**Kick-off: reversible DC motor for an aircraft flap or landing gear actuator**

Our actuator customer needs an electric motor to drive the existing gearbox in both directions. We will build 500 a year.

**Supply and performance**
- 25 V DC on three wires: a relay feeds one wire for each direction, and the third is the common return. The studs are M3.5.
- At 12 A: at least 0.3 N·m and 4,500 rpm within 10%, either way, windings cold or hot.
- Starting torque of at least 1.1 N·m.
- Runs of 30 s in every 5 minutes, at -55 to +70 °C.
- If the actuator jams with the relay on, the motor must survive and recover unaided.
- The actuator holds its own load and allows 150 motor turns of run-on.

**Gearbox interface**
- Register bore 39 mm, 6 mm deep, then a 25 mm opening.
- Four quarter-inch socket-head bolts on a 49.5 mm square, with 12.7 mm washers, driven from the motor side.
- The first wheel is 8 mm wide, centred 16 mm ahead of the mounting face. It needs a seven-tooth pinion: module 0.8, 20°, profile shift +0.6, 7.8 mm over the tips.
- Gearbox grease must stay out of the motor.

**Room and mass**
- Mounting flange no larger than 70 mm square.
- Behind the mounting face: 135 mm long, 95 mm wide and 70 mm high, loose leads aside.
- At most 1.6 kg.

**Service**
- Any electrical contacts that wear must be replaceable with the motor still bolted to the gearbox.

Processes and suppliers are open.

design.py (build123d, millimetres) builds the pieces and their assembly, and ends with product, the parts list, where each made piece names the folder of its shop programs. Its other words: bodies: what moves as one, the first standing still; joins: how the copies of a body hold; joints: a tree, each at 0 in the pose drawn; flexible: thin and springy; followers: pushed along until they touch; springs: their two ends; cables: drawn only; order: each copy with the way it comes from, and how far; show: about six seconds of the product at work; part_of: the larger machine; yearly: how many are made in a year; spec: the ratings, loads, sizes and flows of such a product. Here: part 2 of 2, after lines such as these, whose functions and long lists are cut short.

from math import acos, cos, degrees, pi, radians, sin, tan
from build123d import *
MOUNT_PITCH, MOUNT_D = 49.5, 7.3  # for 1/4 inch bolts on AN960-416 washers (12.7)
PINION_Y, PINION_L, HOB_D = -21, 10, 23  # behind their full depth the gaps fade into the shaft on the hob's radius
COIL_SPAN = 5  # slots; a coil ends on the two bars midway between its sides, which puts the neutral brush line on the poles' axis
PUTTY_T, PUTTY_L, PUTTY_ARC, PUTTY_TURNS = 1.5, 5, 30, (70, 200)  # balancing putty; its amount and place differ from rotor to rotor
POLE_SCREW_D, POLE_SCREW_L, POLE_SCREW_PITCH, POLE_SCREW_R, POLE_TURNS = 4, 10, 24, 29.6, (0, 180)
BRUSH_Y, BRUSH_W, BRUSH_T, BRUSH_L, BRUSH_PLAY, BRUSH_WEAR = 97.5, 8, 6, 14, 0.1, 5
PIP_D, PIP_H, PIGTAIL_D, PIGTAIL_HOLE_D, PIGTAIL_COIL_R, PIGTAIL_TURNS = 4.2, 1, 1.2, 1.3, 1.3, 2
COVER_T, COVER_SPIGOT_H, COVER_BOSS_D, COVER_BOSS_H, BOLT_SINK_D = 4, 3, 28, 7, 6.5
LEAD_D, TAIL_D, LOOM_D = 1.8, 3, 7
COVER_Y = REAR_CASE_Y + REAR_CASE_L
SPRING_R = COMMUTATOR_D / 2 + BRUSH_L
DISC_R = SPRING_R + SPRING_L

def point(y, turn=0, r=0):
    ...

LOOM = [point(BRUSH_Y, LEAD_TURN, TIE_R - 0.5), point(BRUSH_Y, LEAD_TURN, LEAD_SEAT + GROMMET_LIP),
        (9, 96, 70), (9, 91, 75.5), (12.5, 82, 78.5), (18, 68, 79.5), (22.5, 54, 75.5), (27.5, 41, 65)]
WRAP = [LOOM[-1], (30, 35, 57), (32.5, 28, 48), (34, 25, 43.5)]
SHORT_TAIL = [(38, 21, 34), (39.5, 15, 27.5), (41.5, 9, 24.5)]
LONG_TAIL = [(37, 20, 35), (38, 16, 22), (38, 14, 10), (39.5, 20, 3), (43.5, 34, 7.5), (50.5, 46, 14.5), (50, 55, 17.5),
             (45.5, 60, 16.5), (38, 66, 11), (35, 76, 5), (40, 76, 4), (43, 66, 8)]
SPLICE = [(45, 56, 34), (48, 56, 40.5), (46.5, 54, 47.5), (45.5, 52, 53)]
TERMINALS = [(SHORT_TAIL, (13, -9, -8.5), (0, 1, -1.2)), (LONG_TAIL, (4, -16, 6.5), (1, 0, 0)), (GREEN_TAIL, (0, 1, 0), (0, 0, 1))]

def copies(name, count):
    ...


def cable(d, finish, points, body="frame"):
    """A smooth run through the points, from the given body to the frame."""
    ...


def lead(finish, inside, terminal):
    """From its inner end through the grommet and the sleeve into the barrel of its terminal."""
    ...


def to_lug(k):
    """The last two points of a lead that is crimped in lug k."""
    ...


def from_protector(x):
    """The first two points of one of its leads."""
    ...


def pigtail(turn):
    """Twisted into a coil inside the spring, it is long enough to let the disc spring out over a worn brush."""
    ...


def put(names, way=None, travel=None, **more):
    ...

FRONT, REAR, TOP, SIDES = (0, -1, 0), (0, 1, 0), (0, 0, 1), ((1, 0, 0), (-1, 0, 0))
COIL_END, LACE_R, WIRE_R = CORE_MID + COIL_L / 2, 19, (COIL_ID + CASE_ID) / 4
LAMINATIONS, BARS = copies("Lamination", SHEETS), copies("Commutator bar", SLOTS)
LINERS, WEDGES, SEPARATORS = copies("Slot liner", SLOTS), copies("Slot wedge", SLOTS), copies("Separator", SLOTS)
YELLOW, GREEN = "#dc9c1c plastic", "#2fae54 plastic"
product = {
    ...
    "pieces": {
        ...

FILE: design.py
        # Only the wire is bought: the maker winds it, and each winding is drawn as one body
        "Armature winding": {"bought": f"enamelled copper wire 0.6, class 220, wound as 12 coils of 14 turns, the first in slots 1 and {1 + COIL_SPAN} "
                                       f"and on bars {(1 + COIL_SPAN) // 2} and {(3 + COIL_SPAN) // 2}", "material": "copper", "finish": "copper", "grams": 72},

        "Field coil": {"bought": "enamelled copper wire 1.0, class 220, wound to 55 turns and taped", "material": "copper", "finish": "copper", "grams": 65},
        "Brush": {"bought": "copper-graphite brush 6 x 8 x 14 with a 20 mm pigtail", "material": "copper graphite", "finish": "dark grey plastic", "grams": 3},
        "Grommet": {"bought": "rubber grommet 1/4 x 7/16 x 5/8 inch, groove 3/16", "material": "rubber NBR", "finish": "black rubber", "grams": 1},
        "Cable tie": {"bought": "heat-stabilised cable tie, 2.5 wide", "material": "PA6", "finish": "black plastic", "grams": 0.1},
        "Ring terminal": {"bought": "insulated crimp ring terminal M3.5, 1.5 mm2", "material": "copper", "finish": "#77786c steel", "grams": 0.6},
        "Terminal insulation": {"bought": "insulated crimp ring terminal M3.5, 1.5 mm2", "material": "PA6", "finish": "#b52f3c plastic", "grams": 0.1},
    },
    "bodies": {
        "frame": ["Flange-1"],
        "armature": ["Shaft-1", "Front inner ring-1", "Rear inner ring-1", "Retaining ring-1", "Armature winding-1", "Commutator hub-1",
                     "Commutator bush-1", "Front tube-1", "Rear tube-1", *copies("Balance putty", 2),
                     *LAMINATIONS, *copies("End insulator", 2), *LINERS, *WEDGES, *BARS, *SEPARATORS],
        "brush 1": ["Brush-1"],
        "brush 2": ["Brush-2"],
    },
    "joins": [
        *[[name, "Shaft-1", "press"] for name in ("Front inner ring-1", "Rear inner ring-1", "Commutator bush-1", *LAMINATIONS)],
        # The sheets are stacked on blades in their slots, and baked into one block by their bonding varnish
        *[[one, other, "glue"] for one, other in zip(LAMINATIONS, LAMINATIONS[1:])],
        *[["Commutator hub-1", name, "overmould"] for name in ("Commutator bush-1", *BARS, *SEPARATORS)],
        # The end of one coil and the start of the next are laid into each riser from outside, peened in, and sealed with high-melting solder
        *[["Armature winding-1", name, "solder"] for name in BARS],
        # Impregnating resin of class 220 bonds the insulation and the windings
        ["End insulator-1", LAMINATIONS[0], "glue"], ["End insulator-2", LAMINATIONS[-1], "glue"],
        *[[name, "Armature winding-1", "glue"] for name in (*copies("End insulator", 2), *LINERS, *WEDGES, *copies("Balance putty", 2))],
        ["Front tube-1", "Shaft-1", "glue"], ["Rear tube-1", "Shaft-1", "glue"], ["Protector-1", "Field coil-2", "glue"],
        *[[f"Field coil-{k}", f"Pole-{k}", "glue"] for k in (1, 2)],
        *[[f"Brush holder-{k}", f"Brush sleeve-{k}", "overmould"] for k in (1, 2)],
        # The dowels set the poles and the brushes in line; m6 in H7 is only a light drive fit, and the field case shuts them in
        ["Dowel-1", "Flange-1", "press"], ["Dowel-2", "Brush case-1", "press"],
        ["Nameplate-1", "Field case-1", "glue"],
    ],
    "joints": [
        # The front bearing locates the shaft; the rear one floats in its bore, preloaded by the wave washer
        {"name": "rotation", "type": "hinge", "on": "frame", "moves": "armature", "at": point(0), "axis": list(REAR)},
        # A brush goes through its range only as it wears
        *[{"name": f"brush feed {k}", "type": "slide", "on": "frame", "moves": f"brush {k}", "at": point(BRUSH_Y, turn, SPRING_R),
           "axis": list(side), "range": [-BRUSH_WEAR, 1]} for k, turn, side in zip((1, 2), POLE_TURNS, SIDES)],
    ],
    "followers": [{"joint": f"brush feed {k}", "between": [f"Brush-{k}", *BARS], "toward": -1} for k in (1, 2)],
    "springs": [{"copy": f"Brush spring-{k}", "from": [f"brush {k}", point(BRUSH_Y, turn, SPRING_R)], "to": ["frame", point(BRUSH_Y, turn, DISC_R)]}
                for k, turn in zip((1, 2), POLE_TURNS)],
    "cables": [
        # The coils are alike and each yellow lead feeds the start of one, so they drive the flux across the armature in opposite senses
        lead(YELLOW, [point(COIL_END, 345, WIRE_R), point(83, 340, 22), point(89, 315, LACE_R)], 0),
        lead(YELLOW, [point(COIL_END, 165, WIRE_R), point(83, 172, 20), point(84, 200, LACE_R), point(87, 235, LACE_R), point(92, 270, LACE_R - 1)], 1),
        # The finishes of both coils are crimped in the first lug; inside, the leads are laced together clear of the armature
        cable(LEAD_D, YELLOW, [point(COIL_END, 15, WIRE_R), point(83, 22, WIRE_R), point(90, 45, WIRE_R), point(103, 52, WIRE_R), *to_lug(0)]),
        cable(LEAD_D, YELLOW, [point(COIL_END, 195, WIRE_R), point(82, 186, 24), point(83, 155, WIRE_R), point(87, 125, LACE_R), point(90, 90, LACE_R),
                               point(96, 62, 21), point(105, 55, 21), *to_lug(0)]),
        *[cable(PIGTAIL_D, "copper", pigtail(turn), f"brush {k}") for k, turn in zip((1, 2), POLE_TURNS)],
        # The green common runs from the second lug, where its end is doubled back to fill the barrel, through the protector
        cable(LEAD_D, GREEN, [*from_protector(-1.5), point(90, 238, WIRE_R), point(103, 232, WIRE_R), *to_lug(1)]),
        lead(GREEN, [*from_protector(1.5), point(89, 255, 21), point(96, 258, LACE_R), point(99, 272, LACE_R - 1)], 2),
        # Sleeving over the leads
        cable(LOOM_D, "#eee8d8 plastic", LOOM),
        cable(LOOM_D, "black rubber", WRAP),
        cable(TAIL_D, "#8c7a3c plastic", [WRAP[-1], *SHORT_TAIL]),
        cable(TAIL_D, YELLOW, [WRAP[-1], *LONG_TAIL]),
        cable(TAIL_D, "#86b440 plastic", SPLICE),
    ],
    "order": [
        # The hub and the brush holders do not slide on: they are moulded round their inserts
        {"group": "commutator", "steps": [put([*BARS, "Commutator bush-1"]), put(SEPARATORS, REAR, 30), put("Commutator hub-1", REAR, 30)]},
        {"group": "core", "steps": [put(LAMINATIONS[0]), *[put(name, REAR, 5) for name in LAMINATIONS[1:]]]},

        {"group": "rotor", "steps": [
            put("Shaft-1"),
            put("@core", REAR, 100),
            put("Front tube-1", FRONT, 50), put("End insulator-1", FRONT, 50),
            put("Rear tube-1", REAR, 60), put("End insulator-2", REAR, 60),
            put(LINERS, REAR, 100),
            put("@commutator", REAR, 45),  # each bar in line with the slot of its number
            put("Armature winding-1", in_place="wound"),
            put(WEDGES, FRONT, 95),
            # Impregnated and skimmed between centres, the armature is balanced in two planes to G2.5 (1.2 g mm each)
            *[put(f"Balance putty-{k}", Vector(point(0, turn + PUTTY_ARC / 2, 1)) - Vector(point(0)), 10) for k, turn in zip((1, 2), PUTTY_TURNS)],
            put("Retainer-1", FRONT, 40),
            put(["Front inner ring-1", "Front outer ring-1"], FRONT, 35),
            put("Retaining ring-1", FRONT, 25),
            put(["Rear inner ring-1", "Rear outer ring-1"], REAR, 15)]},
        {"group": "pole 1", "steps": [put("Pole-1"), put("Field coil-1", SIDES[0], 30)]},
        {"group": "pole 2", "steps": [put("Pole-2"), put("Field coil-2", SIDES[1], 30), put("Protector-1", TOP, 10)]},
        {"group": "field", "steps": [
            put("Field case-1"),
            put(["@pole 1", "@pole 2"], REAR, 80),
            put(["Pole screw-1", "Pole screw-2"], SIDES[0], 15),
            put(["Pole screw-3", "Pole screw-4"], SIDES[1], 15)]},
        *[{"group": f"cartridge {k}", "steps": [put(f"Brush sleeve-{k}"), put(f"Brush holder-{k}", side, 35)]} for k, side in zip((1, 2), SIDES)],
        {"group": "brush gear", "steps": [
            put("Brush case-1"),
            *[put(f"@cartridge {k}", side, 35) for k, side in zip((1, 2), SIDES)],
            put(copies("Set screw", 2), REAR, 20),
            put("Dowel-2", FRONT, 15),
            put("Grommet-1", Vector(LOOM[1]) - Vector(LOOM[0]), 15)]},

        # The stator is wired while it is empty and open at the rear
        {"group": "stator", "steps": [
            put("@field"),
            put("@brush gear", REAR, 45),
            *[put(copies(name, 2), REAR, 20) for name in ("Lug", "Lug washer", "Lug screw")],
            put("Cable tie-1", in_place="tied")]},
        *[{"group": f"brush set {k}", "steps": [put(f"Brush-{k}"), put(f"Brush spring-{k}", side, 15), put(f"Contact disc-{k}", side, 15)]}
          for k, side in zip((1, 2), SIDES)],
        put("Flange-1"),
        put("Dowel-1", REAR, 15),
        put("@rotor", REAR, 40),
        put(copies("Face screw", 3), FRONT, 25),
        put("@stator", REAR, 120),
        put("Wave washer-1", REAR, 10),
        put("Rear cover-1", REAR, 15),
        put(copies("Through bolt", 2), REAR, 120),
        *[put(name, side, 35) for k, side in zip((1, 2), SIDES) for name in (f"@brush set {k}", f"Brush cap-{k}")],
        put("Nameplate-1", TOP, 10),
        *[put([f"Ring terminal-{k + 1}", f"Terminal insulation-{k + 1}"], way, 15) for k, (_, way, _) in enumerate(TERMINALS)],
    ],
    "show": [{"move": {"rotation": 1080}, "seconds": 3, "steady": True}, {"move": {"rotation": 0}, "seconds": 3, "steady": True}],
    "spec": {
        "volts": 25, "watts": 300, "size": [None, COVER_Y + COVER_BOSS_H - PINION_Y, None], "grams": 1400,
        "mates": [["Flange-1", f"holes {MOUNT_PITCH}"]],
        # The stall torque, which each start approaches, and its force on a tooth
        "loads": [{"joint": "rotation", "newton_metres": 1.5},
                  {"on": "Shaft-1", "newtons": 570, "way": [0, 0, -1], "at": point(PINION_Y + PINION_L / 2)}],
    },
}
